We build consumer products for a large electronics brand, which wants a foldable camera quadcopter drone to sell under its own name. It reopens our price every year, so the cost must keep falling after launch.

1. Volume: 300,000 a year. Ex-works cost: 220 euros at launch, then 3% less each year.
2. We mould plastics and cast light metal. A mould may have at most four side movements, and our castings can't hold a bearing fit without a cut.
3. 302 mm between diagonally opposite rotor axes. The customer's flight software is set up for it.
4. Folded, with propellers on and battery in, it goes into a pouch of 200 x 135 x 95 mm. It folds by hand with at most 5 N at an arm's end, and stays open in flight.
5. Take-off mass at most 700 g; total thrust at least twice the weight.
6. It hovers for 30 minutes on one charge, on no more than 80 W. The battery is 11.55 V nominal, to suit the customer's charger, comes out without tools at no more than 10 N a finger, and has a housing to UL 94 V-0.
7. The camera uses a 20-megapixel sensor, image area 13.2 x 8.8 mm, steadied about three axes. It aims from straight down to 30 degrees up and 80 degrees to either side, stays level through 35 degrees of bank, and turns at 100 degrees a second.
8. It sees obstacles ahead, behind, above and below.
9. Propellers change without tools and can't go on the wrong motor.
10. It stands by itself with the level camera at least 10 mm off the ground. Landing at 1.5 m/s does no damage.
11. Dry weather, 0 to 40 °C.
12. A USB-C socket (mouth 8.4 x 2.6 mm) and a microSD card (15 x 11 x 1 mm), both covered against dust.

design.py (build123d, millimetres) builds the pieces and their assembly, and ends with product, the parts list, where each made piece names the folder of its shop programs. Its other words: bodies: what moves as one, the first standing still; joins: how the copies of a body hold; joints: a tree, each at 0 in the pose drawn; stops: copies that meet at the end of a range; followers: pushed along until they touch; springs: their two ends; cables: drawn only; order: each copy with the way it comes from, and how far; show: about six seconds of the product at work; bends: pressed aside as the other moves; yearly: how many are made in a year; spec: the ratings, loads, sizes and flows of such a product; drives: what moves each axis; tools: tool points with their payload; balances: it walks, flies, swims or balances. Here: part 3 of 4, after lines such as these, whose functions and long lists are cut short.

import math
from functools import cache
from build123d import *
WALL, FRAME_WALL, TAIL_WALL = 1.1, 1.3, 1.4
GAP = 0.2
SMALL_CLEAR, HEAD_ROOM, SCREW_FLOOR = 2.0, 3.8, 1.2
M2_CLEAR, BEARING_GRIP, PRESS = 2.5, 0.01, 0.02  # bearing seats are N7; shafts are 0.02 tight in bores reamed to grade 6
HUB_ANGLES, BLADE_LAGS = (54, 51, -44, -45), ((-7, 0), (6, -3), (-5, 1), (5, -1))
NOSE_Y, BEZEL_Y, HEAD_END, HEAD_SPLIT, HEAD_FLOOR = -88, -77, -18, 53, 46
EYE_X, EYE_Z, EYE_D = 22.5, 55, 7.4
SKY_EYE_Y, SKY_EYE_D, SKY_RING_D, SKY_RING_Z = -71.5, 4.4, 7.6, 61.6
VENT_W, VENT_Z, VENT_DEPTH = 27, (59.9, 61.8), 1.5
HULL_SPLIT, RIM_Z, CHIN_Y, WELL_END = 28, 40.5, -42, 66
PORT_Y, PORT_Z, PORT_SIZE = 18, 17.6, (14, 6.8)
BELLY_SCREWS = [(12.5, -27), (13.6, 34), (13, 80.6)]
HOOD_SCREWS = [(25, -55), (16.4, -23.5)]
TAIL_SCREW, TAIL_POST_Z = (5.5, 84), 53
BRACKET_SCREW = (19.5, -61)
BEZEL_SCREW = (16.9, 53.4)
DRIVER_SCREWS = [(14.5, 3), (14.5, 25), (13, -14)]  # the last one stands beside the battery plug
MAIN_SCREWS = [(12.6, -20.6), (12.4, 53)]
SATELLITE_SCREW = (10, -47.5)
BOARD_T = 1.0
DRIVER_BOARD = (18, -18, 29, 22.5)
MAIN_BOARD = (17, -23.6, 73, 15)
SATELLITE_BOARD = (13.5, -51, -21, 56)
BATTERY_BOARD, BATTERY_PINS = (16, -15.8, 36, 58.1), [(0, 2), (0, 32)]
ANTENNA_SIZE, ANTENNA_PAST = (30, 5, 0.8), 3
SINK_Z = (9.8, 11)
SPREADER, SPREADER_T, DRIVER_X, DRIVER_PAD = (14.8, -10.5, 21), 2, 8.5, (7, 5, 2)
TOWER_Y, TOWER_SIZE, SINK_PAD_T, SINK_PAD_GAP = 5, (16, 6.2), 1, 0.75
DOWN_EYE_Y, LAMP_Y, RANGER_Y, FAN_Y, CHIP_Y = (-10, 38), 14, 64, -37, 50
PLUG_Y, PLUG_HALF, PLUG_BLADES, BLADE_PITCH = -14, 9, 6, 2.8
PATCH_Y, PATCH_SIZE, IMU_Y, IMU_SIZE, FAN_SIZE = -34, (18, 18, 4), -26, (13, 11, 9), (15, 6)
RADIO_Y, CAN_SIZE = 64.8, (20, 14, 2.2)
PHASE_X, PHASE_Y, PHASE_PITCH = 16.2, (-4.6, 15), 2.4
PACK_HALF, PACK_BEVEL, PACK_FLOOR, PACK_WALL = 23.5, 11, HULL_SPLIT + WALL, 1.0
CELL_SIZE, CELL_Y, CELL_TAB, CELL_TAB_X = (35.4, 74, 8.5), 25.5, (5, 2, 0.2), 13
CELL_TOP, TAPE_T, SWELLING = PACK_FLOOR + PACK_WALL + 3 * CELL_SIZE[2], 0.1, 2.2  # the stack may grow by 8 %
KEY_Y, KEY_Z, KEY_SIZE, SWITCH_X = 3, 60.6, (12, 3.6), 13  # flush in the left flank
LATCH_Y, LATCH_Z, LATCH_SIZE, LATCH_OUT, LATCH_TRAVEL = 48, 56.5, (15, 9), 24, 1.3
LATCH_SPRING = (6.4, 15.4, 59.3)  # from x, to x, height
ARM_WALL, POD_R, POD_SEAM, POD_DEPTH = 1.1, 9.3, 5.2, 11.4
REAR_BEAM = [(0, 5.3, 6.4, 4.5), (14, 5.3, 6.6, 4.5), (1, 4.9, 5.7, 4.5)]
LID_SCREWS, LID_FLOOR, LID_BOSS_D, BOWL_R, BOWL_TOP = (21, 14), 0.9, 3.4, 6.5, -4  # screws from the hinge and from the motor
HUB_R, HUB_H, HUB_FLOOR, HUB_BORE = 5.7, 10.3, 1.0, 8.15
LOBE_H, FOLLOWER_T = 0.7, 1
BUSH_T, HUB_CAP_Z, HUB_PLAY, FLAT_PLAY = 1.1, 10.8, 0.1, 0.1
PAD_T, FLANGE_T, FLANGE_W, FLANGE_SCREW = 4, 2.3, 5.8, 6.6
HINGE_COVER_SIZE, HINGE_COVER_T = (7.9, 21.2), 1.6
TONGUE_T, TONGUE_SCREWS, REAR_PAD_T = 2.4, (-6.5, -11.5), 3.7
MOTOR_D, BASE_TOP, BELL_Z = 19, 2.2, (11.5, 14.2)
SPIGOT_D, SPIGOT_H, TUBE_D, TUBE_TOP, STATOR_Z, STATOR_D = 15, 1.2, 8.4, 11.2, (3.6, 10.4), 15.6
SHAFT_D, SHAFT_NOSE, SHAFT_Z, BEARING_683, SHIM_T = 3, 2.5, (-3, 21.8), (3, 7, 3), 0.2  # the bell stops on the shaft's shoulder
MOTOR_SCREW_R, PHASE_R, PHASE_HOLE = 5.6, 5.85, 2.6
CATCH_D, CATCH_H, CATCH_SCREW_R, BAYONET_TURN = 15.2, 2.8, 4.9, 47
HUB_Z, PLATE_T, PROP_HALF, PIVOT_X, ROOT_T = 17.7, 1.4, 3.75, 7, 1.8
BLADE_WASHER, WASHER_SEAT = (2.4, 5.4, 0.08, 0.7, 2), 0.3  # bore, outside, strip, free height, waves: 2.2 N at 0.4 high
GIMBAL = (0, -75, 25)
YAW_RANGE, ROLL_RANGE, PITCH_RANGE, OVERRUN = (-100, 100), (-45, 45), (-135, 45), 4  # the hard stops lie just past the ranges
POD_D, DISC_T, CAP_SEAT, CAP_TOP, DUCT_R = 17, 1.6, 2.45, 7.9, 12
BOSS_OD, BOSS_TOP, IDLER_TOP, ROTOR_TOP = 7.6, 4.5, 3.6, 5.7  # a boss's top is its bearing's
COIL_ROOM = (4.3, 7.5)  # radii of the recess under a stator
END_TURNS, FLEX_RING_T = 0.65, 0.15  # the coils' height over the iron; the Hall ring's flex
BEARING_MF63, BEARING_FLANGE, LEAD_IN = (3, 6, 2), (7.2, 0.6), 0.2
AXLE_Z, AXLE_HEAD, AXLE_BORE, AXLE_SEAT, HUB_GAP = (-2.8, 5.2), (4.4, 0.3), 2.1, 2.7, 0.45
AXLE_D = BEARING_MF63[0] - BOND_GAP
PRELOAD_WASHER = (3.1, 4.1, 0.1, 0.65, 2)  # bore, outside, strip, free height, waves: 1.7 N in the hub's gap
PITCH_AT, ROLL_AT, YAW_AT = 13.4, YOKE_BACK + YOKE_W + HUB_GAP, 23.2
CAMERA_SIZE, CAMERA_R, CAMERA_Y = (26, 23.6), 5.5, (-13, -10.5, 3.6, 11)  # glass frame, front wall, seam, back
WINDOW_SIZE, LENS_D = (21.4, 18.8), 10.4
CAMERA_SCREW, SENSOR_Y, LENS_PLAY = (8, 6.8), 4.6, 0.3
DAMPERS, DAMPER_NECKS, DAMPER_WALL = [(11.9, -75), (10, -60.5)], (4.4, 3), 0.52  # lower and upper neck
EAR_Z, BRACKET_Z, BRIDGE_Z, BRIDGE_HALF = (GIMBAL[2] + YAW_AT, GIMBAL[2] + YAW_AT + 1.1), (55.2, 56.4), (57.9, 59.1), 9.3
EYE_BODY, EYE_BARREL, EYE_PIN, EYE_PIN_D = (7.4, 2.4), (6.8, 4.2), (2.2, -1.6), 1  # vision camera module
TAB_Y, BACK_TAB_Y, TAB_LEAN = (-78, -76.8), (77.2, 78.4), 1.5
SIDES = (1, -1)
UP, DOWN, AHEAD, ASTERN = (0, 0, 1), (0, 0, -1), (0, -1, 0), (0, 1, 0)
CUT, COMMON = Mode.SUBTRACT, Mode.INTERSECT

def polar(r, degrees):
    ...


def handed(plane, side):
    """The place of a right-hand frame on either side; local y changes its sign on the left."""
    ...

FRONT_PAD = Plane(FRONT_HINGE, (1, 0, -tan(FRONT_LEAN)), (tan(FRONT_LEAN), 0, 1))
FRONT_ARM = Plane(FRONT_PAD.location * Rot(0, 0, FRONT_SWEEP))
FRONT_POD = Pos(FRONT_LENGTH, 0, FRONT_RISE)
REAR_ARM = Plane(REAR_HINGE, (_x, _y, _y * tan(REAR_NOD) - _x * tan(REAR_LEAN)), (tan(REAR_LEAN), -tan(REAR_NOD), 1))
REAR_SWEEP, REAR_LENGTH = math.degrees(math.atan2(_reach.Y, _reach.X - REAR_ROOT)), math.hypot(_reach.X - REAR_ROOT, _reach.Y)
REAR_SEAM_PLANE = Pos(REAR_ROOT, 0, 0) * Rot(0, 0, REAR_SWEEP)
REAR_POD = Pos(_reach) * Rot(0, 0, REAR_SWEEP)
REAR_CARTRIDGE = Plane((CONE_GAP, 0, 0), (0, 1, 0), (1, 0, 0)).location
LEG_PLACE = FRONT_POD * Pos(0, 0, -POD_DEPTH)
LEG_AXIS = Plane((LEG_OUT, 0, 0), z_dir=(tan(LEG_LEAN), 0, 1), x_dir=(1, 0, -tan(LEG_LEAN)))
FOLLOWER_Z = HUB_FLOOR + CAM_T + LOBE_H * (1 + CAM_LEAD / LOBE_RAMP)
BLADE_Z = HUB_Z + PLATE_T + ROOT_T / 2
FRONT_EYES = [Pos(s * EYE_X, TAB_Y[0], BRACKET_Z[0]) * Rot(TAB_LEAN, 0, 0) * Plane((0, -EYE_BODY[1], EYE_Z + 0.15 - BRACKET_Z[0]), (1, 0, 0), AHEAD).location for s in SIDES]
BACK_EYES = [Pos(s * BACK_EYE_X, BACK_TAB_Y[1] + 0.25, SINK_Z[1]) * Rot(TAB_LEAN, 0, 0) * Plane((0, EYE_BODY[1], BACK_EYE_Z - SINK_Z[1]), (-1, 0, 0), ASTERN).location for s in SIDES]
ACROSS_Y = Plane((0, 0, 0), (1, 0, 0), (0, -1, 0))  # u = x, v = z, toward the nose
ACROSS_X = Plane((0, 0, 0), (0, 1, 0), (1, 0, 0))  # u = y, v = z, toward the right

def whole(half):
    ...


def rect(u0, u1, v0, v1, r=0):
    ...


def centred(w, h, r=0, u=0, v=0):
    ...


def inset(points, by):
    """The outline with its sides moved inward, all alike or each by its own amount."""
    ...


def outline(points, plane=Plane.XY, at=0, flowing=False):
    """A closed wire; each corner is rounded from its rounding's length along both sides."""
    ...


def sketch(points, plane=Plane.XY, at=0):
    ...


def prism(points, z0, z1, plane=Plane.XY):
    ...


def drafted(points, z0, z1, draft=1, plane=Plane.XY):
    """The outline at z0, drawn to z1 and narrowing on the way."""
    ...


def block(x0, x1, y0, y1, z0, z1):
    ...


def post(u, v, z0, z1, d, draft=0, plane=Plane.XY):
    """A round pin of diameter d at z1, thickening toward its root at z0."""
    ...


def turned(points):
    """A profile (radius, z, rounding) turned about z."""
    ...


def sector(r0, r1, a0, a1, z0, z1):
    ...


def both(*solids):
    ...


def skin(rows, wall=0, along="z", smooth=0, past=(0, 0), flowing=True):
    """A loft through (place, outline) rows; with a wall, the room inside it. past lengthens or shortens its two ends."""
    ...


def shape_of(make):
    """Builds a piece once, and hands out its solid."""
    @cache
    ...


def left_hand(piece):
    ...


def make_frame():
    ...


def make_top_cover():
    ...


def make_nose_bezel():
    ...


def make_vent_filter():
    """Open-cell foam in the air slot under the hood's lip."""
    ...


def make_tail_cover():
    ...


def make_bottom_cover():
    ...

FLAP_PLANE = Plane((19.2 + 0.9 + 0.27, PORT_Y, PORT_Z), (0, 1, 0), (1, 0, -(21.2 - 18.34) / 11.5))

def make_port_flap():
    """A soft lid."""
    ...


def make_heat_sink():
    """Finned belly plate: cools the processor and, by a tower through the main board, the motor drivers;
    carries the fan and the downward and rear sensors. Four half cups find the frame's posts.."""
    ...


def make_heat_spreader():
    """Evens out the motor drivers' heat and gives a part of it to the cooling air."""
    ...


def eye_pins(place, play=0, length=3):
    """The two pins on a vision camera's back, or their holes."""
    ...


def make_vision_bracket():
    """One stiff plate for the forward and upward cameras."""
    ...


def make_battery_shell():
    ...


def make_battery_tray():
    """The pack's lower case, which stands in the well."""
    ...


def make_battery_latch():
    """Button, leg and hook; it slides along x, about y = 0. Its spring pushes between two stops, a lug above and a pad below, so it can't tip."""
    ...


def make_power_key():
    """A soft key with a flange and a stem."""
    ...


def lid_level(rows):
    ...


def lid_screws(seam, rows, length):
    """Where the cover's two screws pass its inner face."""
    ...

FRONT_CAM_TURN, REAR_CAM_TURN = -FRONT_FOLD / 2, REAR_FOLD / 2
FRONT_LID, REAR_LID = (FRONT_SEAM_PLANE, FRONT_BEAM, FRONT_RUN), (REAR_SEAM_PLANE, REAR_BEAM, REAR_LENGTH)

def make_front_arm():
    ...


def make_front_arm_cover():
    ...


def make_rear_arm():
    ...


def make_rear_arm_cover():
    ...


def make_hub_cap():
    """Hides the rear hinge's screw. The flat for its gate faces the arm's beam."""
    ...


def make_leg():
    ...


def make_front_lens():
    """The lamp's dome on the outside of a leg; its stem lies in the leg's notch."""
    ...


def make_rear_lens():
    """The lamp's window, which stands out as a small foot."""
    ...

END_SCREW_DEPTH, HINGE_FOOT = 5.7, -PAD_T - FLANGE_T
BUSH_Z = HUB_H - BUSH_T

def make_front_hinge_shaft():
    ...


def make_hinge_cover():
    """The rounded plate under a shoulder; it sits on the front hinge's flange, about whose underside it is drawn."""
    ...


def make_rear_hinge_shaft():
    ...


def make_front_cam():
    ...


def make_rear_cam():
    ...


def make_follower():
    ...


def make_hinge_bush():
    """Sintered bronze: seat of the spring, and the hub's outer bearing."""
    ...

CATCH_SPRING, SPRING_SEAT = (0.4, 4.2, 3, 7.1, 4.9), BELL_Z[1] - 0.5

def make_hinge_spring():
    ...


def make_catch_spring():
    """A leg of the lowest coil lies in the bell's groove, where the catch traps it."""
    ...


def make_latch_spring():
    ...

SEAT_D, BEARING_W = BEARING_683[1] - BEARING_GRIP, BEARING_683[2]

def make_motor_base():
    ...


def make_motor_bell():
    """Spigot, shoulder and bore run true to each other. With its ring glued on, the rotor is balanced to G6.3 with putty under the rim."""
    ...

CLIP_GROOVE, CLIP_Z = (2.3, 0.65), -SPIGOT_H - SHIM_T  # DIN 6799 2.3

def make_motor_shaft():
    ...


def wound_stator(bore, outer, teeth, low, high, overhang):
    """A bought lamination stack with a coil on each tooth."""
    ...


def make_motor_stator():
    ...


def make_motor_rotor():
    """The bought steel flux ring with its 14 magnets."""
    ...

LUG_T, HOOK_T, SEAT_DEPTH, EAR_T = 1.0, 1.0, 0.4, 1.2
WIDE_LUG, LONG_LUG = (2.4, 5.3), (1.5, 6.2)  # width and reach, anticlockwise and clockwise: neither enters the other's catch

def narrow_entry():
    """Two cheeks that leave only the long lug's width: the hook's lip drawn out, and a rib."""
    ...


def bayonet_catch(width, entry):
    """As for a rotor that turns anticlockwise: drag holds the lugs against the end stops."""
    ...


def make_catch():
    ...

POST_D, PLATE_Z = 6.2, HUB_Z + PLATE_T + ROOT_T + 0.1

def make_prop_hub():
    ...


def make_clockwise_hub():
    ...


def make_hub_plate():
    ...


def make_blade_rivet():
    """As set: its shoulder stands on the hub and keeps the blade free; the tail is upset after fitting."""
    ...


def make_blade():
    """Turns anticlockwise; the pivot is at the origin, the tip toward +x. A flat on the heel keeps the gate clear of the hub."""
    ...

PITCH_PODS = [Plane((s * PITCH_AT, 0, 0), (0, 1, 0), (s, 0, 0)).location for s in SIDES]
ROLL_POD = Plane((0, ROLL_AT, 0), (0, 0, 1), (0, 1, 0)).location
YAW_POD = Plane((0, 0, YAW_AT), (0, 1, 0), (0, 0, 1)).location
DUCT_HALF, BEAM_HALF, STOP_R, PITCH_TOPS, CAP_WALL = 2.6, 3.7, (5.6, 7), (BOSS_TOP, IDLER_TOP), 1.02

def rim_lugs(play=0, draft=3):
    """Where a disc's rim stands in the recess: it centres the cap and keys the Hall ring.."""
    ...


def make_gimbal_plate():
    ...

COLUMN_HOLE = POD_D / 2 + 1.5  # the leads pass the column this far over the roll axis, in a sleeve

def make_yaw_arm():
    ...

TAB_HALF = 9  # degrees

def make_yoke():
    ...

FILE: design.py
def cap_skin(wall=0):
    r, top = POD_D / 2 - wall, CAP_TOP - wall
    foot = DISC_T - bool(wall) * 0.5
    cup = turned([(0, foot, 0), (r, foot, 0), (r - 0.1, top, 1 - 0.45 * wall), (0, top, 0)])
    duct = prism([(5, foot, 0), (DUCT_R - wall, foot, 0), (DUCT_R - wall - 0.2, top - 2.6, 1), (r - 0.6, top - 0.15, 0.6), (5, top - 0.15, 0)], -3, 3, ACROSS_Y)
    return cup + (duct & drafted(centred(40, 2 * (DUCT_HALF - wall)), foot, 9, 1))


def cap_mouth():
    return block(DUCT_R - 2, DUCT_R + 1, -1.4, 1.4, DISC_T - 1, DISC_T + 1.4)


@shape_of
def make_gimbal_cap():
    with BuildPart() as cap:
        add(cap_skin())
        add([cap_skin(CAP_WALL), cap_mouth()], mode=CUT)
    return cap.part


@shape_of
def make_gimbal_axle():
    """Hollow, for the leads."""
    (low, high), (head_d, head_h), r, seat = AXLE_Z, AXLE_HEAD, AXLE_D / 2, (AXLE_SEAT + PRESS) / 2
    with BuildPart() as axle:
        revolve(sketch([(AXLE_BORE / 2, low), (seat - 0.15, low), (seat, low + 0.3), (seat, -HUB_GAP), (r, -HUB_GAP), (r, high),
                        (head_d / 2, high), (head_d / 2, high + head_h), (AXLE_BORE / 2, high + head_h)], Plane.XZ), Axis.Z)
    return axle.part


GIMBAL_STATOR, ROTOR_BORE = (12, CAP_SEAT, CAP_SEAT + 2), AXLE_D - PRESS  # outer diameter, from, to


@shape_of
def make_gimbal_stator():
    return wound_stator(BOSS_OD + 0.04, GIMBAL_STATOR[0], 9, *GIMBAL_STATOR[1:], END_TURNS)


@shape_of
def make_gimbal_rotor():
    """The bought steel cup with its twelve-pole magnet ring."""
    bore, r, inner, seat = ROTOR_BORE / 2, 7.1, GIMBAL_STATOR[0] / 2 + 0.2, AXLE_Z[1]
    with BuildPart() as rotor:
        revolve(sketch([(bore, BOSS_TOP), (2, BOSS_TOP), (2, seat - 0.5), (3.2, seat - 0.5), (3.2, seat), (inner, seat), (inner, CAP_SEAT + GAP), (r, CAP_SEAT + GAP),
                        (r, ROTOR_TOP, 0.5), (2.6, ROTOR_TOP), (2.6, seat), (bore, seat)], Plane.XZ), Axis.Z)
    return rotor.part


@shape_of
def make_hall_ring():
    """Flexible ring with two Hall sensors under the magnets: the axis's encoder."""
    top = DISC_T + FLEX_RING_T
    with BuildPart() as ring:
        revolve(sketch(rect(COIL_ROOM[0] + 0.1, 7.2, DISC_T, top), Plane.XZ), Axis.Z)
        add(rim_lugs(play=0.1, draft=0), mode=CUT)
        with Locations((0, 0, top + 0.25)), PolarLocations(6.5, 2, 90, 150):
            Box(1, 1.4, 0.5)
    return ring.part


@shape_of
def make_cable_reel():
    """On the idler's axle: keeps the leads' slack off the bearing, and its tab is the pitch stop.."""
    foot, top = IDLER_TOP + HUB_GAP, AXLE_Z[1]
    with BuildPart() as reel:
        revolve(sketch([(ROTOR_BORE / 2, foot), (2.2, foot), (2.25, top - 0.9), (5, top - 0.9), (5, top), (ROTOR_BORE / 2, top)], Plane.XZ), Axis.Z)
        add(sector(4.8, STOP_R[1] - 0.1, 180 - TAB_HALF, 180 + TAB_HALF, top - 0.9, top))
    return reel.part


def camera_plan(by=0):
    return inset(centred(*CAMERA_SIZE, CAMERA_R), by)


def camera_screws():
    return [(s * CAMERA_SCREW[0], s * CAMERA_SCREW[1]) for s in SIDES]


def camera_front_room(wall=WALL):
    _, front, seam, _ = CAMERA_Y
    return drafted(camera_plan(wall), -seam - 0.5, -front - wall, 1.6, ACROSS_Y)


CAMERA_THREAD = 5  # depth of the case screws' thread


@shape_of
def camera_front_casting():
    _, front, seam, _ = CAMERA_Y
    with BuildPart() as case:
        add(drafted(camera_plan(), -seam, -front, 1, ACROSS_Y))
        add(camera_front_room(), mode=CUT)
        inside = camera_front_room(WALL / 2)
        add(both(drafted(rect(PITCH_AT + AXLE_Z[0] - 0.1, 14, -2.8, 2.8, 1), -2.8, -front - 0.6, -1.6, ACROSS_Y) & inside))
        for u, v in camera_screws():
            add((post(u, v, -front - 0.6, -SENSOR_Y, 3.6, 1.6, ACROSS_Y) + drafted(centred(4, 4, 0, u * 1.24, v * 1.28), -seam + 0.6, -front - 0.6, -1.6, ACROSS_Y)) & (inside + block(-10.5, 10.5, 0, 9, -9.3, 9.3)))
        add(post(0, 0, -front - 0.6, -front - 3.6, LENS_D + LENS_PLAY + 2.2, 3, ACROSS_Y))
        add(post(0, 0, -front + 1, -front - 4.5, LENS_D + LENS_PLAY, 1, ACROSS_Y), mode=CUT)
    return case.part


@shape_of
def make_camera_front():
    with BuildPart() as case:
        add(camera_front_casting())
        add(post(0, 0, -14, 14, AXLE_SEAT, plane=ACROSS_X), mode=CUT)
        for u, v in camera_screws():
            hole = turned([(0, -CAMERA_THREAD - 1.38, 0), (0.625, -CAMERA_THREAD - 1, 0), (0.625, -CAMERA_THREAD, 0), (0.8, -CAMERA_THREAD, 0), (0.8, 0, 0), (0, 0, 0)])
            add(Plane((u, SENSOR_Y, v), z_dir=(0, 1, 0)).location * hole, mode=CUT)
    return case.part


def camera_back_skin(wall=0):
    _, _, seam, back = CAMERA_Y
    rows = [(seam - 0.5 * bool(wall), 0), (back - 3.4, 0.25), (back - 1.2 - 0.6 * wall, 0.9), (back - wall, 2.2 - 0.5 * wall)]
    return skin([(y, camera_plan(by + wall)) for y, by in rows], 0, "y", flowing=False)

def camera_well(u, v, wall=0):
    return post(u, v, -CAMERA_Y[3] - 1, -(SENSOR_Y + BOARD_T + 1.4 * (1 - wall / WALL)), 3.4 + 1.7 * wall, 3, ACROSS_Y)


@shape_of
def make_camera_back():
    with BuildPart() as case:
        add(camera_back_skin())
        add(camera_back_skin(WALL), mode=CUT)
        add([camera_well(*p, WALL) & camera_back_skin(WALL / 2) for p in camera_screws()])
        add([camera_well(*p) for p in camera_screws()], mode=CUT)
        add([post(*p, -CAMERA_Y[3], -SENSOR_Y, 1.8, plane=ACROSS_Y) for p in camera_screws()], mode=CUT)
    return case.part


GLASS_T = 0.6


@shape_of
def make_window_frame():
    face, front, _, _ = CAMERA_Y
    rim = 0.25
    with BuildPart() as frame:
        extrude(sketch(camera_plan(rim), ACROSS_Y, -front), front - face, dir=(0, -1, 0))
        fillet(frame.edges().group_by(Axis.Y)[0], 1.1)
        add([prism(centred(*WINDOW_SIZE, 4), -front, -face, ACROSS_Y), prism(centred(WINDOW_SIZE[0] + 1.4, WINDOW_SIZE[1] + 1.4, 4.4), -front, -face - 1, ACROSS_Y)], mode=CUT)
    return frame.part


@shape_of
def make_cover_glass():
    with BuildPart() as glass:
        add(prism(centred(WINDOW_SIZE[0] + 1.2, WINDOW_SIZE[1] + 1.2, 4.4), -CAMERA_Y[0] - 1 - GLASS_T, -CAMERA_Y[0] - 1, ACROSS_Y))
    return glass.part


@shape_of
def make_camera_lens():
    """Along z from the case's front wall. It floats in its seat: with the sensor running it is held by its nose,
    set to focus and tilt, and fixed by UV-cured epoxy in the gap round the barrel."""
    r = LENS_D / 2
    with BuildPart() as lens:
        revolve(sketch([(0, -13), (r + 1.2, -13), (r + 1.2, -3.6 - LENS_PLAY), (r, -3.6 - LENS_PLAY), (r, 0.7, 0.2), (r - 1, 0.7), (r - 1.6, -0.3), (r - 2.3, -0.3), (r - 2.6, -1), (1.9, -1), (1.2, -0.5, 0.7), (0, -0.4)], Plane.XZ), Axis.Z)
    return lens.part


def damper_hollow():
    (a, b), c, bore = EAR_Z, BRACKET_Z[0], DAMPER_NECKS[0] / 2 - DAMPER_WALL
    return [(0, c - 1.05), (0.7, c - 1.05), (3.15 - DAMPER_WALL, b + 3.15, 0.9), (bore, b + 0.7), (bore, a - 0.9)]


@shape_of
def make_damper():
    """A hollow ball of 30 Shore A silicone, 0.45 N/mm: the gimbal bounces at 32 Hz, a third of the rotors' speed in hover.
    Its knobs are pulled through the plate and the bracket.."""
    (a, b), (c, d), (low, high) = EAR_Z, BRACKET_Z, (neck / 2 for neck in DAMPER_NECKS)
    with BuildPart() as damper:
        revolve(sketch([(low + 0.1, a - 0.9), (low + 0.6, a - 0.5), (low + 0.6, a), (low, a), (low, b), (low + 0.6, b), (low + 0.6, b + 0.55), (low + 0.02, b + 0.6), (3.2, b + 3.3, 1.2), (1.1, c - 0.62),
                        (high + 0.7, c - 0.55), (high + 0.7, c), (high, c), (high, d), (high + 0.7, d), (high + 0.7, d + 0.3), (1.2, d + 1.1), (0, d + 1.1), *damper_hollow()], Plane.XZ), Axis.Z)
    return damper.part


# ---------------------------------------------------------------- bare boards

SCREW_HOLE = 1.9
POST_NOTCH = 2.7


def bare_board(plan, holes=(), thickness=BOARD_T):
    with BuildPart() as board:
        extrude(sketch(plan), thickness, dir=(0, 0, 1))
        for x, y in holes:
            add(post(x, y, 0, thickness, SCREW_HOLE), mode=CUT)
    return board.part


def mirrored(spots):
    return [(s * x, y) for x, y in spots for s in SIDES]


def board_plan(half, front, back, _):
    return rect(-half, half, front, back, 2)


def main_plan():
    half, front, back, _ = MAIN_BOARD
    x, y = BELLY_SCREWS[1]
    return whole([(half - 1, front, 2), (half, -12, 2), (half, y - POST_NOTCH, 0.6), (x - POST_NOTCH, y - POST_NOTCH, 2), (x - POST_NOTCH, y + POST_NOTCH, 2), (half, y + POST_NOTCH, 0.6), (half, back, 2)])


SENSOR_PLAN = centred(22.2, 19.8, 4)
SENSOR_PLAN[2:2] = [(11.1, -1.4, 0), (8.6, -1.4, 1), (8.6, 1.4, 1), (11.1, 1.4, 0)]  # a notch for the video leads
ANTENNA_PLAN = centred(*ANTENNA_SIZE[:2], 0.6)
ANTENNA_HOLE = ANTENNA_SIZE[0] / 2 - ANTENNA_PAST - LID_SCREWS[1]  # for a rear cover's screw


@shape_of
def make_driver_board():
    return bare_board(board_plan(*DRIVER_BOARD), mirrored(DRIVER_SCREWS))


@shape_of
def make_main_board():
    """The heat sink's tower and the link flex pass through its window."""
    with BuildPart() as board:
        add(bare_board(main_plan(), mirrored(MAIN_SCREWS)))
        extrude(sketch(centred(TOWER_SIZE[0] + 1.4, TOWER_SIZE[1] + 2.4, 1, 0, TOWER_Y + 0.5)), BOARD_T, dir=UP, mode=CUT)
    return board.part


@shape_of
def make_satellite_board():
    return bare_board(board_plan(*SATELLITE_BOARD), mirrored([SATELLITE_SCREW]))


@shape_of
def make_battery_board():
    return bare_board(board_plan(*BATTERY_BOARD), BATTERY_PINS)


@shape_of
def make_sensor_board():
    return bare_board(SENSOR_PLAN, [(-u, v) for u, v in camera_screws()])


@shape_of
def make_antenna_board():
    return bare_board(ANTENNA_PLAN, [(ANTENNA_HOLE, 0)], ANTENNA_SIZE[2])


# ---------------------------------------------------------------- standard parts and bought units

@cache
def pan_screw(d, length, head_d, head_h, point=0.2):
    with BuildPart() as screw:
        tip = d / 2 - min(point, 0.4 * d)
        revolve(sketch([(0, -length), (tip, -length), (d / 2, point - length), (d / 2, 0), (head_d / 2, 0), (head_d / 2, head_h * 0.45), (head_d * 0.32, head_h), (0, head_h)], Plane.XZ), Axis.Z)
        with Locations((0, 0, head_h)), PolarLocations(0, 2, 0, 180):
            Box(head_d / 2, d / 5, head_h, mode=CUT)
    return screw.part


@cache
def sunk_screw(length):
    with BuildPart() as screw:
        revolve(sketch([(0, -length), (0.8, -length), (1, 0.2 - length), (1, -1.24), (2.24, 0), (0, 0)], Plane.XZ), Axis.Z)
        with BuildSketch():
            RegularPolygon(0.75, 6)
        extrude(amount=-0.8, mode=CUT)
    return screw.part


@cache
def ring(bore, outer, width):
    with BuildPart() as part:
        revolve(sketch(rect(bore / 2, outer / 2, 0, width), Plane.XZ), Axis.Z)
    return part.part


@cache
def flanged_ring():
    """The outer ring of an MF63, hanging from its flange's face."""
    (_, outer, width), (flange, thick) = BEARING_MF63, BEARING_FLANGE
    with BuildPart() as part:
        revolve(sketch([(2.1, 0), (2.1, -width), (outer / 2, -width), (outer / 2, -thick), (flange / 2, -thick), (flange / 2, 0)], Plane.XZ), Axis.Z)
    return part.part


@cache
def wave_washer(bore, outer, strip, height, waves):
    """At its free height."""
    steps = 8 * waves
    lift = lambda k: (height - strip) * (1 - polar(1, 45 * k)[0]) / 2
    sections = [outline(rect(bore / 2, outer / 2, lift(k), lift(k) + strip), Plane.XZ).rotate(Axis.Z, 360 * k / steps) for k in range(9)]
    with BuildPart() as washer:
        with PolarLocations(0, waves):
            add(Solid.make_loft(sections, ruled=True))
    return washer.part


@cache
def e_clip():
    with BuildPart() as clip:
        with BuildSketch():
            Circle(3)
            Circle(CLIP_GROOVE[0] / 2, mode=CUT)
            with Locations((2, 0)):
                Rectangle(4, 1.94, mode=CUT)
        extrude(amount=0.6)
    return clip.part


@cache
def slab(w, d, h, r=0.3):
    with BuildPart() as part:
        extrude(sketch(centred(w, d, r)), h)
    return part.part


@cache
def shield_can():
    w, d, h = CAN_SIZE
    with BuildPart() as can:
        extrude(sketch(centred(w, d, 0.5)), h)
        extrude(sketch(centred(w - 0.4, d - 0.4, 0.3)), h - 0.2, mode=CUT)
    return can.part


@cache
def usb_socket():
    """Its mouth looks along z."""
    with BuildPart() as socket:
        extrude(sketch(centred(9, 3.2, 1.5)), -7.4)
        extrude(sketch(centred(8.4, 2.6, 1.25)), -6.2, mode=CUT)
        add(block(-3.35, 3.35, -0.35, 0.35, -6.3, -0.6))
    return socket.part


@cache
def card_socket():
    """Its slot looks along z; a locked card stands out by 1 mm."""
    with BuildPart() as socket:
        extrude(sketch(centred(14, 1.9, 0.3)), -15)
        extrude(sketch(centred(11.2, 1.1)), -14, mode=CUT)
    return socket.part


@cache
def vision_camera():
    (side, depth), (d, length) = EYE_BODY, EYE_BARREL
    with BuildPart() as camera:
        extrude(sketch(centred(side, side, 0.8)), -depth)
        revolve(sketch([(0, 0), (d / 2, 0), (d / 2, length - 0.5), (d / 2 - 0.5, length), (2.4, length), (2, length - 0.5), (1.2, length - 0.15, 0.6), (0, length - 0.1)], Plane.XZ), Axis.Z)
        add(eye_pins(Location(), 0.04, 1))
    return camera.part


@cache
def belly_lamp():
    with BuildPart() as lamp:
        extrude(sketch(centred(7, 7, 0.8)), -1.6)
        revolve(sketch([(0, 0), (2.5, 0), (2.5, 3.6, 1), (0, 4)], Plane.XZ), Axis.Z)
    return lamp.part


@cache
def ranger():
    with BuildPart() as unit:
        extrude(sketch(centred(16, 8, 1)), -2.4)
        extrude(sketch(centred(14, 6, 2.9)), 4)
        with Locations((0, 0, 4)):
            Box(0.6, 6, 0.6, mode=CUT)
    return unit.part


@cache
def fan():
    side, depth = FAN_SIZE
    with BuildPart() as unit:
        extrude(sketch(centred(side, side, 1.5)), depth)
        add(post(0, 0, 0, depth, side - 1.2), mode=CUT)
        add(post(0, 0, 0, 5.6, 6.4))
        with PolarLocations(0, 3):
            add(block(3, 7.2, -0.4, 0.4, 0, 0.8))
        with PolarLocations(0, 7):
            add(Pos(0, 0, 3.4) * Rot(40, 0, 0) * block(2.4, 6.4, -0.2, 0.2, -2, 2))
    return unit.part


BLADE_TOP = 35


@cache
def battery_header():
    """Stands on the driver board."""
    foot = DRIVER_BOARD[3] + BOARD_T
    with BuildPart() as header:
        extrude(sketch(centred(2 * PLUG_HALF, 4, 0.4)), PACK_FLOOR - 0.2 - foot)
        with Locations((0, 0, (BLADE_TOP - foot) / 2)), GridLocations(BLADE_PITCH, 0, PLUG_BLADES, 1):
            Box(0.6, 2, BLADE_TOP - foot)
    return header.part


@cache
def battery_socket():
    with BuildPart() as socket:
        extrude(sketch(centred(2 * PLUG_HALF + 1, 3.8, 0.4)), 8)
        with GridLocations(BLADE_PITCH, 0, PLUG_BLADES, 1):
            Box(0.62, 2.2, 11, mode=CUT)
    return socket.part


@cache
def cell():
    w, length, h = CELL_SIZE
    with BuildPart() as pouch:
        extrude(sketch(rect(-w / 2, w / 2, 0, h, 1.5), ACROSS_Y), length / 2, both=True)
        with Locations((0, -(length + CELL_TAB[1]) / 2, h / 2)), GridLocations(2 * CELL_TAB_X, 0, 2, 1):
            Box(*CELL_TAB)
    return pouch.part


@cache
def tact_switch():
    with BuildPart() as switch:
        extrude(sketch(centred(4, 3, 0.3)), 2)
        add(post(0, 0, 2, 3, 1.8))
    return switch.part


@shape_of
def make_left_front_arm():
    return left_hand(make_front_arm())


@shape_of
def make_left_front_arm_cover():
    return left_hand(make_front_arm_cover())


@shape_of
def make_left_rear_arm():
    return left_hand(make_rear_arm())


@shape_of
def make_left_rear_arm_cover():
    return left_hand(make_rear_arm_cover())


@shape_of
def make_clockwise_blade():
    return left_hand(make_blade())


@shape_of
def make_clockwise_catch():
    return left_hand(bayonet_catch(LONG_LUG[0], narrow_entry()))


# ---------------------------------------------------------------- places

def on_side(place, side):
    """A place in a right arm's frame, as it lies in the left arm's."""
    plane = Plane(place)
    flip = lambda v: (v.X, side * v.Y, v.Z)
    return Plane(flip(plane.origin), flip(plane.x_dir), flip(plane.z_dir)).location


def facing(at, way, x_dir=None):
    return (Plane(at, x_dir, way) if x_dir else Plane(origin=at, z_dir=way)).location


def spun(pod_place, side, angle):
    """A rotor's frame, with its hub at that angle in plan."""
    plane = Plane(pod_place)
    way = Vector(side * polar(1, angle)[0], polar(1, angle)[1], 0)
    return facing(plane.origin, plane.z_dir, way - plane.z_dir * way.dot(plane.z_dir))


# Arms, motors and hinges count 1 to 4: front right, front left, rear right, rear left
CORNERS = ("front right", "front left", "rear right", "rear left")
CORNER_SIDES = SIDES * 2
ARMS = [handed(plane, s).location for plane in (FRONT_ARM, REAR_ARM) for s in SIDES]
PODS = [arm * on_side(place, s) for arm, place, s in zip(ARMS, (FRONT_POD, FRONT_POD, REAR_POD, REAR_POD), CORNER_SIDES)]
HINGES = [handed(FRONT_PAD, s).location for s in SIDES] + [arm * on_side(REAR_CARTRIDGE, s) for arm, s in zip(ARMS[2:], SIDES)]
ROTORS = [spun(place, s, angle) for place, s, angle in zip(PODS, CORNER_SIDES, HUB_ANGLES)]
CLOCKWISE, ANTICLOCKWISE = (0, 3), (1, 2)
PIVOTS = [[rotor * Rot(0, 0, a) * Pos(PIVOT_X, 0, BLADE_Z) * Rot(0, 0, lag) for a, lag in zip((0, 180), lags)] for rotor, lags in zip(ROTORS, BLADE_LAGS)]
LEGS = [arm * LEG_PLACE for arm in ARMS[:2]]
CENTRE = Pos(GIMBAL)
GIMBAL_PODS = [CENTRE * place for place in (YAW_POD, ROLL_POD, *PITCH_PODS)]  # yaw, roll, pitch motor, idler
FLIP = Rot(180, 0, 0)
# Yaw and roll run on a preloaded pair, back to back; pitch on one bearing at each side
POD_BEARINGS = [[place * FLIP, place * Pos(0, 0, BOSS_TOP)] for place in GIMBAL_PODS[:2]] + [[place * Pos(0, 0, top)] for place, top in zip(GIMBAL_PODS[2:], PITCH_TOPS)]
PRELOAD_Z = (HUB_GAP - PRELOAD_WASHER[3]) / 2  # it presses on hub and inner ring alike
PRELOADS = [place * Pos(0, 0, PRELOAD_Z - HUB_GAP) for place in GIMBAL_PODS[:2]] + [GIMBAL_PODS[3] * Pos(0, 0, IDLER_TOP + PRELOAD_Z)]
WASHER_Z = (ROOT_T / 2 - WASHER_SEAT + PLATE_Z - BLADE_Z - BLADE_WASHER[3]) / 2  # it presses on blade and hub plate alike
CELL_FLOOR = PACK_FLOOR + PACK_WALL
ANTENNAS = [leg * LEG_AXIS.location * facing((-ANTENNA_SIZE[2] / 2, 0, 0.5 - ANTENNA_SIZE[0] / 2), (1, 0, 0), UP) for leg in LEGS]
ANTENNAS += [arm * on_side(REAR_SEAM_PLANE, s) * Pos(REAR_LENGTH + ANTENNA_PAST - ANTENNA_SIZE[0] / 2, 0, lid_level(REAR_BEAM) + ANTENNA_SIZE[2]) * FLIP for arm, s in zip(ARMS[2:], SIDES)]
SENSOR_PLACE = CENTRE * facing((0, SENSOR_Y, 0), ASTERN, (-1, 0, 0))

MOTOR_SCREWS = [place * Pos(*polar(MOTOR_SCREW_R, a), -SPIGOT_H - SCREW_FLOOR) * FLIP for place in PODS for a in (0, 120, 240)]
ARM_SCREWS = [arm * on_side(place, s) * Pos(0, 0, -LID_FLOOR) * FLIP for arm, lid, s in zip(ARMS, (FRONT_LID, FRONT_LID, REAR_LID, REAR_LID), CORNER_SIDES) for place in lid_screws(*lid)]
FRAME_SCREWS = {
    "hood": [Pos(x, y, HEAD_SPLIT - SCREW_FLOOR) * FLIP for x, y in mirrored(HOOD_SCREWS)],
    "tail": [Pos(x, y, TAIL_POST_Z - SCREW_FLOOR) * FLIP for x, y in mirrored([TAIL_SCREW])],
    "bracket": [Pos(x, y, BRACKET_Z[1]) for x, y in mirrored([BRACKET_SCREW])],
    "bezel": [facing((x, TAB_Y[1] + 0.17, z), ASTERN) for x, z in mirrored([BEZEL_SCREW])],
    "satellite": [Pos(x, y, SATELLITE_BOARD[3] + BOARD_T) for x, y in mirrored([SATELLITE_SCREW])],
    "driver": [Pos(x, y, DRIVER_BOARD[3]) * FLIP for x, y in mirrored(DRIVER_SCREWS)],
}
EYES = FRONT_EYES + [Pos(s * EYE_X, SKY_EYE_Y, BRACKET_Z[0]) for s in SIDES] + [Pos(0, y, SINK_Z[1]) * FLIP for y in DOWN_EYE_Y] + BACK_EYES

if __name__ == "__main__":
    assembly = Compound(children=[
        Location() * make_frame(),  # Frame-1
        Location() * make_top_cover(),  # Top cover-1
        Location() * make_nose_bezel(),  # Nose bezel-1
        facing((0, BEZEL_Y + VENT_DEPTH, sum(VENT_Z) / 2), AHEAD, (1, 0, 0)) * make_vent_filter(),  # Vent filter-1
        Location() * make_tail_cover(),  # Tail cover-1
        Location() * make_bottom_cover(),  # Bottom cover-1
        *[handed(FLAP_PLANE, s).location * make_port_flap() for s in SIDES],  # Port flap
        Location() * make_heat_sink(),  # Heat sink-1
        Location() * make_vision_bracket(),  # Vision bracket-1
        *[place * vision_camera() for place in EYES],  # Vision camera
        Pos(0, LAMP_Y, SINK_Z[1]) * FLIP * belly_lamp(),  # Belly lamp-1
        Pos(0, RANGER_Y, SINK_Z[1]) * FLIP * ranger(),  # Infrared ranger-1
        facing((0, FAN_Y, SINK_Z[1] + FAN_SIZE[0] / 2), ASTERN, (1, 0, 0)) * fan(),  # Fan-1
        Pos(0, IMU_Y, PACK_FLOOR) * slab(*IMU_SIZE, 1.5),  # Inertial unit-1
        Pos(0, 0, MAIN_BOARD[3]) * make_main_board(),  # Main board-1
        Pos(0, CHIP_Y, MAIN_BOARD[3] - 1.2) * slab(12, 12, 1.2),  # Processor-1
        Pos(0, CHIP_Y, MAIN_BOARD[3] - 1.2 - SINK_PAD_GAP) * slab(12, 12, SINK_PAD_T),  # Thermal pad-1
        Pos(0, TOWER_Y, DRIVER_BOARD[3] - SINK_PAD_GAP) * slab(16, 6, SINK_PAD_T),  # Tower pad-1
        Pos(0, RADIO_Y, MAIN_BOARD[3] + BOARD_T) * shield_can(),  # Shield can-1
        facing((MAIN_BOARD[0] + 0.8, PORT_Y, PORT_Z), (1, 0, 0), ASTERN) * usb_socket(),  # USB socket-1
        facing((-MAIN_BOARD[0], PORT_Y, MAIN_BOARD[3] + BOARD_T + 0.95), (-1, 0, 0), AHEAD) * card_socket(),  # Card socket-1
        Pos(0, 0, DRIVER_BOARD[3]) * make_driver_board(),  # Driver board-1
        Pos(0, 0, HULL_SPLIT - SPREADER_T) * make_heat_spreader(),  # Heat spreader-1
        *[Pos(s * DRIVER_X, y, HULL_SPLIT - SPREADER_T) * FLIP * slab(*DRIVER_PAD) for y in PHASE_Y for s in SIDES],  # Driver thermal pad
        Pos(0, PLUG_Y, DRIVER_BOARD[3] + BOARD_T) * battery_header(),  # Battery header-1
        Pos(0, 0, SATELLITE_BOARD[3] + BOARD_T) * Rot(0, 180, 0) * make_satellite_board(),  # Satellite board-1
        Pos(0, PATCH_Y, SATELLITE_BOARD[3] + BOARD_T) * slab(*PATCH_SIZE, 1.5),  # Patch antenna-1
        *[place * pan_screw(1.7, 5, 3.2, 1.4, 1.36) for places in FRAME_SCREWS.values() for place in places],  # Cover screw
        *[Pos(x, y, SINK_Z[0] - SCREW_FLOOR) * FLIP * pan_screw(1.7, 6.5, 3.2, 1.4, 1.36) for x, y in mirrored(BELLY_SCREWS)],  # Belly screw
        *[Pos(x, y, MAIN_BOARD[3]) * FLIP * pan_screw(1.7, 5, 3.2, 1.4, 1.36) for x, y in mirrored(MAIN_SCREWS)],  # Board screw
        # battery
        Location() * make_battery_shell(),  # Battery shell-1
        Location() * make_battery_tray(),  # Battery tray-1
        *[Pos(0, CELL_Y, CELL_FLOOR + k * CELL_SIZE[2]) * cell() for k in range(3)],  # Cell
        Pos(0, CELL_Y, CELL_TOP) * slab(*CELL_SIZE[:2], TAPE_T),  # Insulating tape-1
        Pos(0, 12, CELL_TOP + TAPE_T) * slab(30, 44, BATTERY_BOARD[3] - CELL_TOP - TAPE_T),  # Foam pad-1
        Pos(0, 0, BATTERY_BOARD[3]) * make_battery_board(),  # Battery board-1
        facing((-SWITCH_X, KEY_Y, KEY_Z), (-1, 0, 0), ASTERN) * tact_switch(),  # Power switch-1
        Pos(0, KEY_Y) * Rot(0, 0, 180) * make_power_key(),  # Power key-1
        Pos(0, PLUG_Y, CELL_FLOOR) * battery_socket(),  # Battery socket-1
        facing((0, CELL_Y - CELL_SIZE[1] / 2, CELL_FLOOR + 1.5 * CELL_SIZE[2]), AHEAD, (1, 0, 0)) * slab(2 * PLUG_HALF + 1.6, 3 * CELL_SIZE[2], 0.25),  # Insulating sheet-1
        *[Pos(0, LATCH_Y) * Rot(0, 0, a) * make_battery_latch() for a in (0, 180)],  # Battery latch
        *[facing((s * LATCH_SPRING[0], LATCH_Y, LATCH_SPRING[2]), (s, 0, 0)) * make_latch_spring() for s in SIDES],  # Latch spring
        # arms and hinges
        ARMS[0] * make_front_arm(),  # Right front arm-1
        ARMS[1] * make_left_front_arm(),  # Left front arm-1
        ARMS[2] * make_rear_arm(),  # Right rear arm-1
        ARMS[3] * make_left_rear_arm(),  # Left rear arm-1
        ARMS[0] * make_front_arm_cover(),  # Right front arm cover-1
        ARMS[1] * make_left_front_arm_cover(),  # Left front arm cover-1
        ARMS[2] * make_rear_arm_cover(),  # Right rear arm cover-1
        ARMS[3] * make_left_rear_arm_cover(),  # Left rear arm cover-1
        *[place * pan_screw(1.7, 6, 3.2, 1.4, 1.36) for place in ARM_SCREWS],  # Arm screw
        *[place * LEG_AXIS.location * make_leg() for place in LEGS],  # Leg
        *[place * make_front_lens() for place in LEGS],  # Front lens
        *[place * Pos(0, 0, -POD_DEPTH) * make_rear_lens() for place in PODS[2:]],  # Rear lens
        *[place * make_antenna_board() for place in ANTENNAS],  # Antenna board
        *[place * make_front_hinge_shaft() for place in HINGES[:2]],  # Front hinge shaft
        *[place * make_rear_hinge_shaft() for place in HINGES[2:]],  # Rear hinge shaft
        *[place * Pos(0, 0, HUB_FLOOR) * Rot(0, 0, s * FRONT_CAM_TURN) * make_front_cam() for place, s in zip(HINGES[:2], SIDES)],  # Front cam
        *[place * Pos(0, 0, HUB_FLOOR) * Rot(0, 0, s * REAR_CAM_TURN) * make_rear_cam() for place, s in zip(HINGES[2:], SIDES)],  # Rear cam
        *[place * Pos(0, 0, FOLLOWER_Z) * make_follower() for place in HINGES],  # Follower
        *[place * Pos(0, 0, FOLLOWER_Z + FOLLOWER_T) * make_hinge_spring() for place in HINGES],  # Hinge spring
        *[place * Pos(0, 0, BUSH_Z) * make_hinge_bush() for place in HINGES],  # Hinge bush
        *[place * Pos(0, 0, HUB_CAP_Z) * make_hub_cap() for place in HINGES[2:]],  # Hub cap
        *[place * Pos(0, 0, HUB_H + 0.2) * pan_screw(2, 4, 4, 1.6) for place in HINGES],  # Hinge end screw
        *[place * Pos(0, v * FLANGE_SCREW, -0.26) * sunk_screw(6) for place in HINGES[:2] for v in SIDES],  # Front hinge screw
        *[place * Pos(0, 0, HINGE_FOOT) * make_hinge_cover() for place in HINGES[:2]],  # Hinge cover
        *[place * Pos(0, 0, HINGE_FOOT - HINGE_COVER_T + 0.06) * FLIP * sunk_screw(5) for place in HINGES[:2]],  # Hinge cover screw
        *[arm * Pos(u, 0, -TONGUE_T / 2 - REAR_PAD_T) * FLIP * pan_screw(2, 6, 4, 1.6) for arm in ARMS[2:] for u in TONGUE_SCREWS],  # Rear hinge screw
        # motors and propellers
        *[place * make_motor_base() for place in PODS],  # Motor base
        *[place * pan_screw(1.6, 4, 3.2, 1.3) for place in MOTOR_SCREWS],  # Motor screw
        *[place * make_motor_stator() for place in PODS],  # Motor stator
        *[place * Pos(0, 0, z) * ring(4.4, *BEARING_683[1:]) for place in PODS for z in (-SPIGOT_H, TUBE_TOP - BEARING_W)],  # Motor bearing outer
        *[place * Pos(0, 0, z) * ring(SHAFT_D, 4.3, BEARING_W) for place in PODS for z in (-SPIGOT_H, TUBE_TOP - BEARING_W)],  # Motor bearing inner
        *[place * make_motor_shaft() for place in ROTORS],  # Motor shaft
        *[place * Pos(0, 0, CLIP_Z) * ring(SHAFT_D + 0.05, 4.2, SHIM_T) for place in PODS],  # Shaft shim
        *[place * Pos(0, 0, CLIP_Z - 0.62) * e_clip() for place in PODS],  # Shaft clip
        *[place * Pos(-PHASE_R, 0, -SPIGOT_H - 0.4) * ring(PHASE_HOLE - 0.3, PHASE_HOLE - 0.02, SPIGOT_H + BASE_TOP + 0.7) for place in PODS],  # Wire sleeve
        *[place * make_motor_bell() for place in ROTORS],  # Motor bell
        *[place * make_motor_rotor() for place in ROTORS],  # Motor rotor
        *[ROTORS[k] * Pos(0, 0, BELL_Z[1]) * make_catch() for k in ANTICLOCKWISE],  # Anticlockwise catch
        *[ROTORS[k] * Pos(0, 0, BELL_Z[1]) * make_clockwise_catch() for k in CLOCKWISE],  # Clockwise catch
        *[place * Pos(s * CATCH_SCREW_R, 0, BELL_Z[1] + EAR_T) * pan_screw(1.6, 3, 3.2, 1.3) for place in ROTORS for s in SIDES],  # Catch screw
        *[place * Pos(0, 0, SPRING_SEAT) * make_catch_spring() for place in ROTORS],  # Catch spring
        *[ROTORS[k] * make_prop_hub() for k in ANTICLOCKWISE],  # Propeller hub
        *[ROTORS[k] * make_clockwise_hub() for k in CLOCKWISE],  # Clockwise hub
        *[place * Pos(0, 0, PLATE_Z) * make_hub_plate() for place in ROTORS],  # Hub plate
        *[place * Pos(s * PIVOT_X, 0, HUB_Z) * make_blade_rivet() for place in ROTORS for s in SIDES],  # Blade rivet
        *[place * make_blade() for k in ANTICLOCKWISE for place in PIVOTS[k]],  # Anticlockwise blade
        *[place * make_clockwise_blade() for k in CLOCKWISE for place in PIVOTS[k]],  # Clockwise blade
        *[place * Pos(0, 0, WASHER_Z) * wave_washer(*BLADE_WASHER) for pivots in PIVOTS for place in pivots],  # Blade washer
        # gimbal and camera
        *[Pos(x, y) * make_damper() for x, y in mirrored(DAMPERS)],  # Damper
        CENTRE * make_gimbal_plate(),  # Gimbal plate-1
        CENTRE * make_yaw_arm(),  # Yaw arm-1
        GIMBAL_PODS[1] * Pos(COLUMN_HOLE, 0, -0.1) * ring(AXLE_BORE - 0.2, AXLE_BORE - 0.02, DISC_T + 0.1),  # Column sleeve-1
        CENTRE * make_yoke(),  # Yoke-1
        *[place * make_gimbal_cap() for place in GIMBAL_PODS],  # Gimbal cap
        *[place * make_gimbal_axle() for place in GIMBAL_PODS],  # Gimbal axle
        *[place * Pos(0, 0, AXLE_Z[0] - 0.1) * ring(AXLE_BORE - 0.2, AXLE_BORE - 0.02, AXLE_Z[1] + AXLE_HEAD[1] - AXLE_Z[0] + 0.2) for place in GIMBAL_PODS],  # Axle sleeve
        *[place * flanged_ring() for places in POD_BEARINGS for place in places],  # Gimbal bearing outer
        *[place * FLIP * ring(BEARING_MF63[0], 4.1, BEARING_MF63[2]) for places in POD_BEARINGS for place in places],  # Gimbal bearing inner
        *[place * wave_washer(*PRELOAD_WASHER) for place in PRELOADS],  # Preload washer
        *[place * make_gimbal_stator() for place in GIMBAL_PODS[:3]],  # Gimbal stator
        *[place * make_gimbal_rotor() for place in GIMBAL_PODS[:3]],  # Gimbal rotor
        *[place * make_hall_ring() for place in GIMBAL_PODS[:3]],  # Hall ring

        GIMBAL_PODS[3] * Rot(0, 0, -sum(PITCH_RANGE) / 2) * make_cable_reel(),  # Cable reel-1
        CENTRE * make_camera_front(),  # Camera front-1
        CENTRE * make_camera_back(),  # Camera back-1
        CENTRE * make_window_frame(),  # Window frame-1
        CENTRE * make_cover_glass(),  # Cover glass-1
        CENTRE * facing((0, CAMERA_Y[1], 0), AHEAD) * make_camera_lens(),  # Camera lens-1
        SENSOR_PLACE * make_sensor_board(),  # Sensor board-1
        SENSOR_PLACE * FLIP * slab(14.6, 9.6, 1.4),  # Image sensor-1
        *[CENTRE * facing((u, SENSOR_Y + BOARD_T + 1.4, v), ASTERN) * pan_screw(1.6, 6, 3.2, 1.3) for u, v in camera_screws()],  # Camera screw
    ])


# ---------------------------------------------------------------- the product

GREY, DARK, BLACK = "#7c7d7f plastic", "#2c2d2f plastic", "#141415 plastic"
GIMBAL_PAINT, BLADE_GREY = "#434446 paint", "#626365 plastic"


def made(material, finish, **words):
    return {"material": material, "finish": finish, **words}


def bought(name, finish, material, grams):
    return {"bought": name, "finish": finish, "material": material, "grams": grams}


def standard(name):
    return {"bought": name, "finish": "blackened steel"}


PROP_MOTOR = "frameless brushless outrunner motor 1607, 12 slots, 14 poles, 1250 KV, 11.55 V, 18 W in hover, 4.6 A rated, 8 A peak"  # its open bell is cooled by the propeller
GIMBAL_MOTOR = "frameless brushless gimbal motor 1202, 9 slots, 12 poles, 11.55 V, 0.45 A rated, 0.9 A peak"
PIECES = {
    "Frame": made("PC-ABS", GREY), "Top cover": made("PC-ABS", GREY), "Nose bezel": made("PC-ABS", GREY), "Vent filter": made("foam", "#1e1f20 rubber"),
    "Tail cover": made("PC-ABS", GREY), "Bottom cover": made("PC-ABS", GREY), "Port flap": made("TPE", GREY),
    "Heat sink": made("aluminium A380", "#6d6e70 paint"), "Heat spreader": made("aluminium 5052-H32", "aluminium"), "Vision bracket": made("aluminium A380", "aluminium"),
    "Battery shell": made("PC-ABS V0", GREY), "Battery tray": made("PC-ABS V0", GREY), "Battery latch": made("PBT-GF30 V0", GREY),
    "Power key": made("silicone V0", GREY), "Latch spring": made("stainless steel 304", "stainless steel"),
    **{f"{hand} {end} arm{cover}": made("PA6-GF30", GREY) for hand in ("Right", "Left") for end in ("front", "rear") for cover in ("", " cover")},
    "Hub cap": made("PA6", GREY), "Hinge cover": made("PC-ABS", GREY), "Leg": made("PA6", GREY), "Front lens": made("PC", "#55565a plastic"), "Rear lens": made("PC", "clear"),
    **{name: made("stainless steel 420", "stainless steel") for name in ("Front hinge shaft", "Rear hinge shaft", "Front cam", "Rear cam", "Follower")},
    "Hinge spring": made("spring steel", "steel"), "Hinge bush": made("sintered bronze", "bronze"),
    "Motor base": made("aluminium 6061-T6", "#1b1b1d paint"), "Motor bell": made("aluminium A380", "#1b1b1d paint"), "Motor shaft": made("stainless steel 420", "stainless steel"),
    "Anticlockwise catch": made("PA6-GF30", DARK), "Clockwise catch": made("PA6-GF30", DARK), "Catch spring": made("stainless steel 304", "stainless steel"),
    "Propeller hub": made("PA6-GF30", DARK), "Clockwise hub": made("PA6-GF30", DARK), "Hub plate": made("PA6-GF30", DARK), "Blade rivet": made("cold-heading steel C10C", "blackened steel", set=True),
    "Anticlockwise blade": made("PA6-GF30", BLADE_GREY), "Clockwise blade": made("PA6-GF30", BLADE_GREY),
    "Damper": made("silicone", "black rubber"), "Gimbal plate": made("aluminium A380", "#1b1b1d paint"), "Yaw arm": made("aluminium A380", "#1b1b1d paint"),
    "Yoke": made("aluminium A380", "#2c2d2f paint"), "Gimbal cap": made("PC-ABS", "#4a4b4d plastic"), "Gimbal axle": made("stainless steel 303", "stainless steel"),
    "Cable reel": made("stainless steel 420", "stainless steel"), "Camera front": made("aluminium A380", "#18181a paint"), "Camera back": made("aluminium A380", "#18181a paint"),
    "Window frame": made("aluminium A380", GIMBAL_PAINT),
    **{f"{name} board": made("FR4", BLACK) for name in ("Main", "Driver", "Satellite", "Battery", "Sensor", "Antenna")},
}
for name, words in PIECES.items():
    words["folder"] = name.lower().replace(" ", "_")
PIECES |= {
    "Motor stator": bought(PROP_MOTOR, "copper", "copper", 6.8), "Motor rotor": bought(PROP_MOTOR, "#262628 paint", "steel", 4.6),
    "Gimbal stator": bought(GIMBAL_MOTOR, "copper", "copper", 0.9), "Gimbal rotor": bought(GIMBAL_MOTOR, "steel", "steel", 1.3),
    "Motor bearing outer": {"bought": "BEARING 683"}, "Motor bearing inner": {"bought": "BEARING 683"},
    "Gimbal bearing outer": bought("open flanged ball bearing MF63 3 x 6 x 2", "steel", "steel", 0.15), "Gimbal bearing inner": bought("open flanged ball bearing MF63 3 x 6 x 2", "steel", "steel", 0.08),
    "Shaft shim": bought("shim washer 3 x 4.2 x 0.2", "brass", "brass", 0.01), "Wire sleeve": bought("insulating sleeve 2.6 x 0.15", "black rubber", "polyolefin", 0.01),
    **{f"{place} sleeve": bought("insulating sleeve 2.1 x 0.1", "black rubber", "polyolefin", 0.01) for place in ("Axle", "Column")},
    "Blade washer": bought("wave washer 2.4 x 5.4 x 0.08, 0.7 high", "stainless steel", "stainless spring steel 301", 0.01) | {"flexible": True},
    "Preload washer": bought("wave washer 3.1 x 4.1 x 0.1, 0.65 high", "stainless steel", "stainless spring steel 301", 0.004) | {"flexible": True},
    "Insulating sheet": bought("insulating sheet 0.25, self-adhesive", "#4f6b58 plastic", "aramid paper", 0.1),
    "Hall ring": bought("Hall sensor encoder on flex, 3.3 V", "#b8791f plastic", "polyimide", 0.1),
    "Vision camera": bought("vision camera module 7.4 x 7.4, 3.3 V 0.1 W", BLACK, "PC", 0.7),
    "Belly lamp": bought("white LED lamp module 12 V 0.5 W", "clear", "PC", 0.4), "Infrared ranger": bought("infrared time-of-flight sensor module 3.3 V 0.2 W", "#1a1420 plastic", "PC", 1.2),
    "Fan": bought("fan 15 x 15 x 6, 12 V 0.4 W", BLACK, "PBT-GF30", 2), "Inertial unit": bought("damped inertial sensor and barometer module 3.3 V", BLACK, "zinc", 7),
    "Processor": bought("vision processor module, 3.3 V, BGA 12 x 12, 2.5 W", BLACK, "epoxy", 0.6), "Thermal pad": bought("thermal pad 12 x 12 x 1", "#5aa7d8 rubber", "silicone", 0.4),
    "Driver thermal pad": bought("thermal pad 7 x 5 x 2", "#5aa7d8 rubber", "silicone", 0.2), "Tower pad": bought("thermal pad 16 x 6 x 1", "#5aa7d8 rubber", "silicone", 0.3),
    "USB socket": bought("USB-C socket, mouth 8.4 x 2.6", "steel", "steel", 0.7), "Card socket": bought("push-push microSD card socket 14 x 15 x 1.9", "steel", "steel", 0.7),
    "Shield can": bought("shield can 20 x 14 x 2.2", "steel", "steel", 0.7), "Patch antenna": bought("ceramic GNSS patch antenna 18 x 18 x 4", "#d8a98c plastic", "ceramic", 6),
    "Battery header": bought("blade connector header, 6 ways, 25 A", BLACK, "PA6-GF30", 1.4), "Battery socket": bought("blade connector socket, 6 ways, 25 A", BLACK, "PA6-GF30", 1.6),
    "Cell": bought("lithium polymer pouch cell 3.85 V 3500 mAh", "aluminium", "aluminium", 57), "Insulating tape": bought("insulating tape 0.1", "#d8c070 plastic", "polyimide", 0.3),
    "Foam pad": bought("soft double-sided foam tape 2.4", "black rubber", "foam", 0.2),
    "Power switch": bought("side tactile switch 4 x 3, 12 V 50 mA", BLACK, "PA6", 0.1),
    "Camera lens": bought("camera lens 8.4 mm f/2.8", "#303134 plastic", "glass", 4), "Cover glass": bought("coated cover glass 0.6", "clear", "glass", 0.7),
    "Image sensor": bought("CMOS image sensor, one-inch type, 20 megapixels", "#2b3350 plastic", "ceramic", 0.8),
    # the metric screws have a patch of thread lock
    "Cover screw": standard("TAPPING 1.7x5"), "Belly screw": standard("TAPPING 1.7x6.5"), "Board screw": standard("TAPPING 1.7x5"), "Motor screw": standard("ISO7045 M1.6x4"),
    "Catch screw": standard("ISO7045 M1.6x3"), "Camera screw": standard("ISO7045 M1.6x6"), "Hinge end screw": standard("ISO7045 M2x4"),
    "Arm screw": standard("TAPPING 1.7x6"), "Hinge cover screw": standard("ISO10642 M2x5"),
    "Front hinge screw": standard("ISO10642 M2x6"), "Rear hinge screw": standard("ISO7045 M2x6"), "Shaft clip": standard("DIN6799 2.3"),
}


def copies(name, *numbers):
    return [f"{name}-{n}" for n in numbers]


def pair(name, k):
    return copies(name, 2 * k + 1, 2 * k + 2)


def point(place, *at):
    return [round(v, 3) for v in (place * Pos(*(at or (0, 0, 0)))).position]


def way(place, *direction):
    return [round(b - a, 5) for a, b in zip(place.position, (place * Pos(*(direction or UP))).position)]


def put(what, direction=UP, travel=30, **words):
    return {"put": [what] if isinstance(what, str) else list(what), "from": list(direction), "travel": travel, **words}


def group(name, *steps):
    return {"group": name, "steps": [s for step in steps for s in (step if isinstance(step, list) else [step])]}


def first(*names):
    return {"put": list(names)}


bodies, joins, joints, stops, followers, springs, bends, drives = {"airframe": []}, [], [], [], [], [], [], []
arm_steps, propeller_steps, parked, parked_blades = [], [], {}, {}
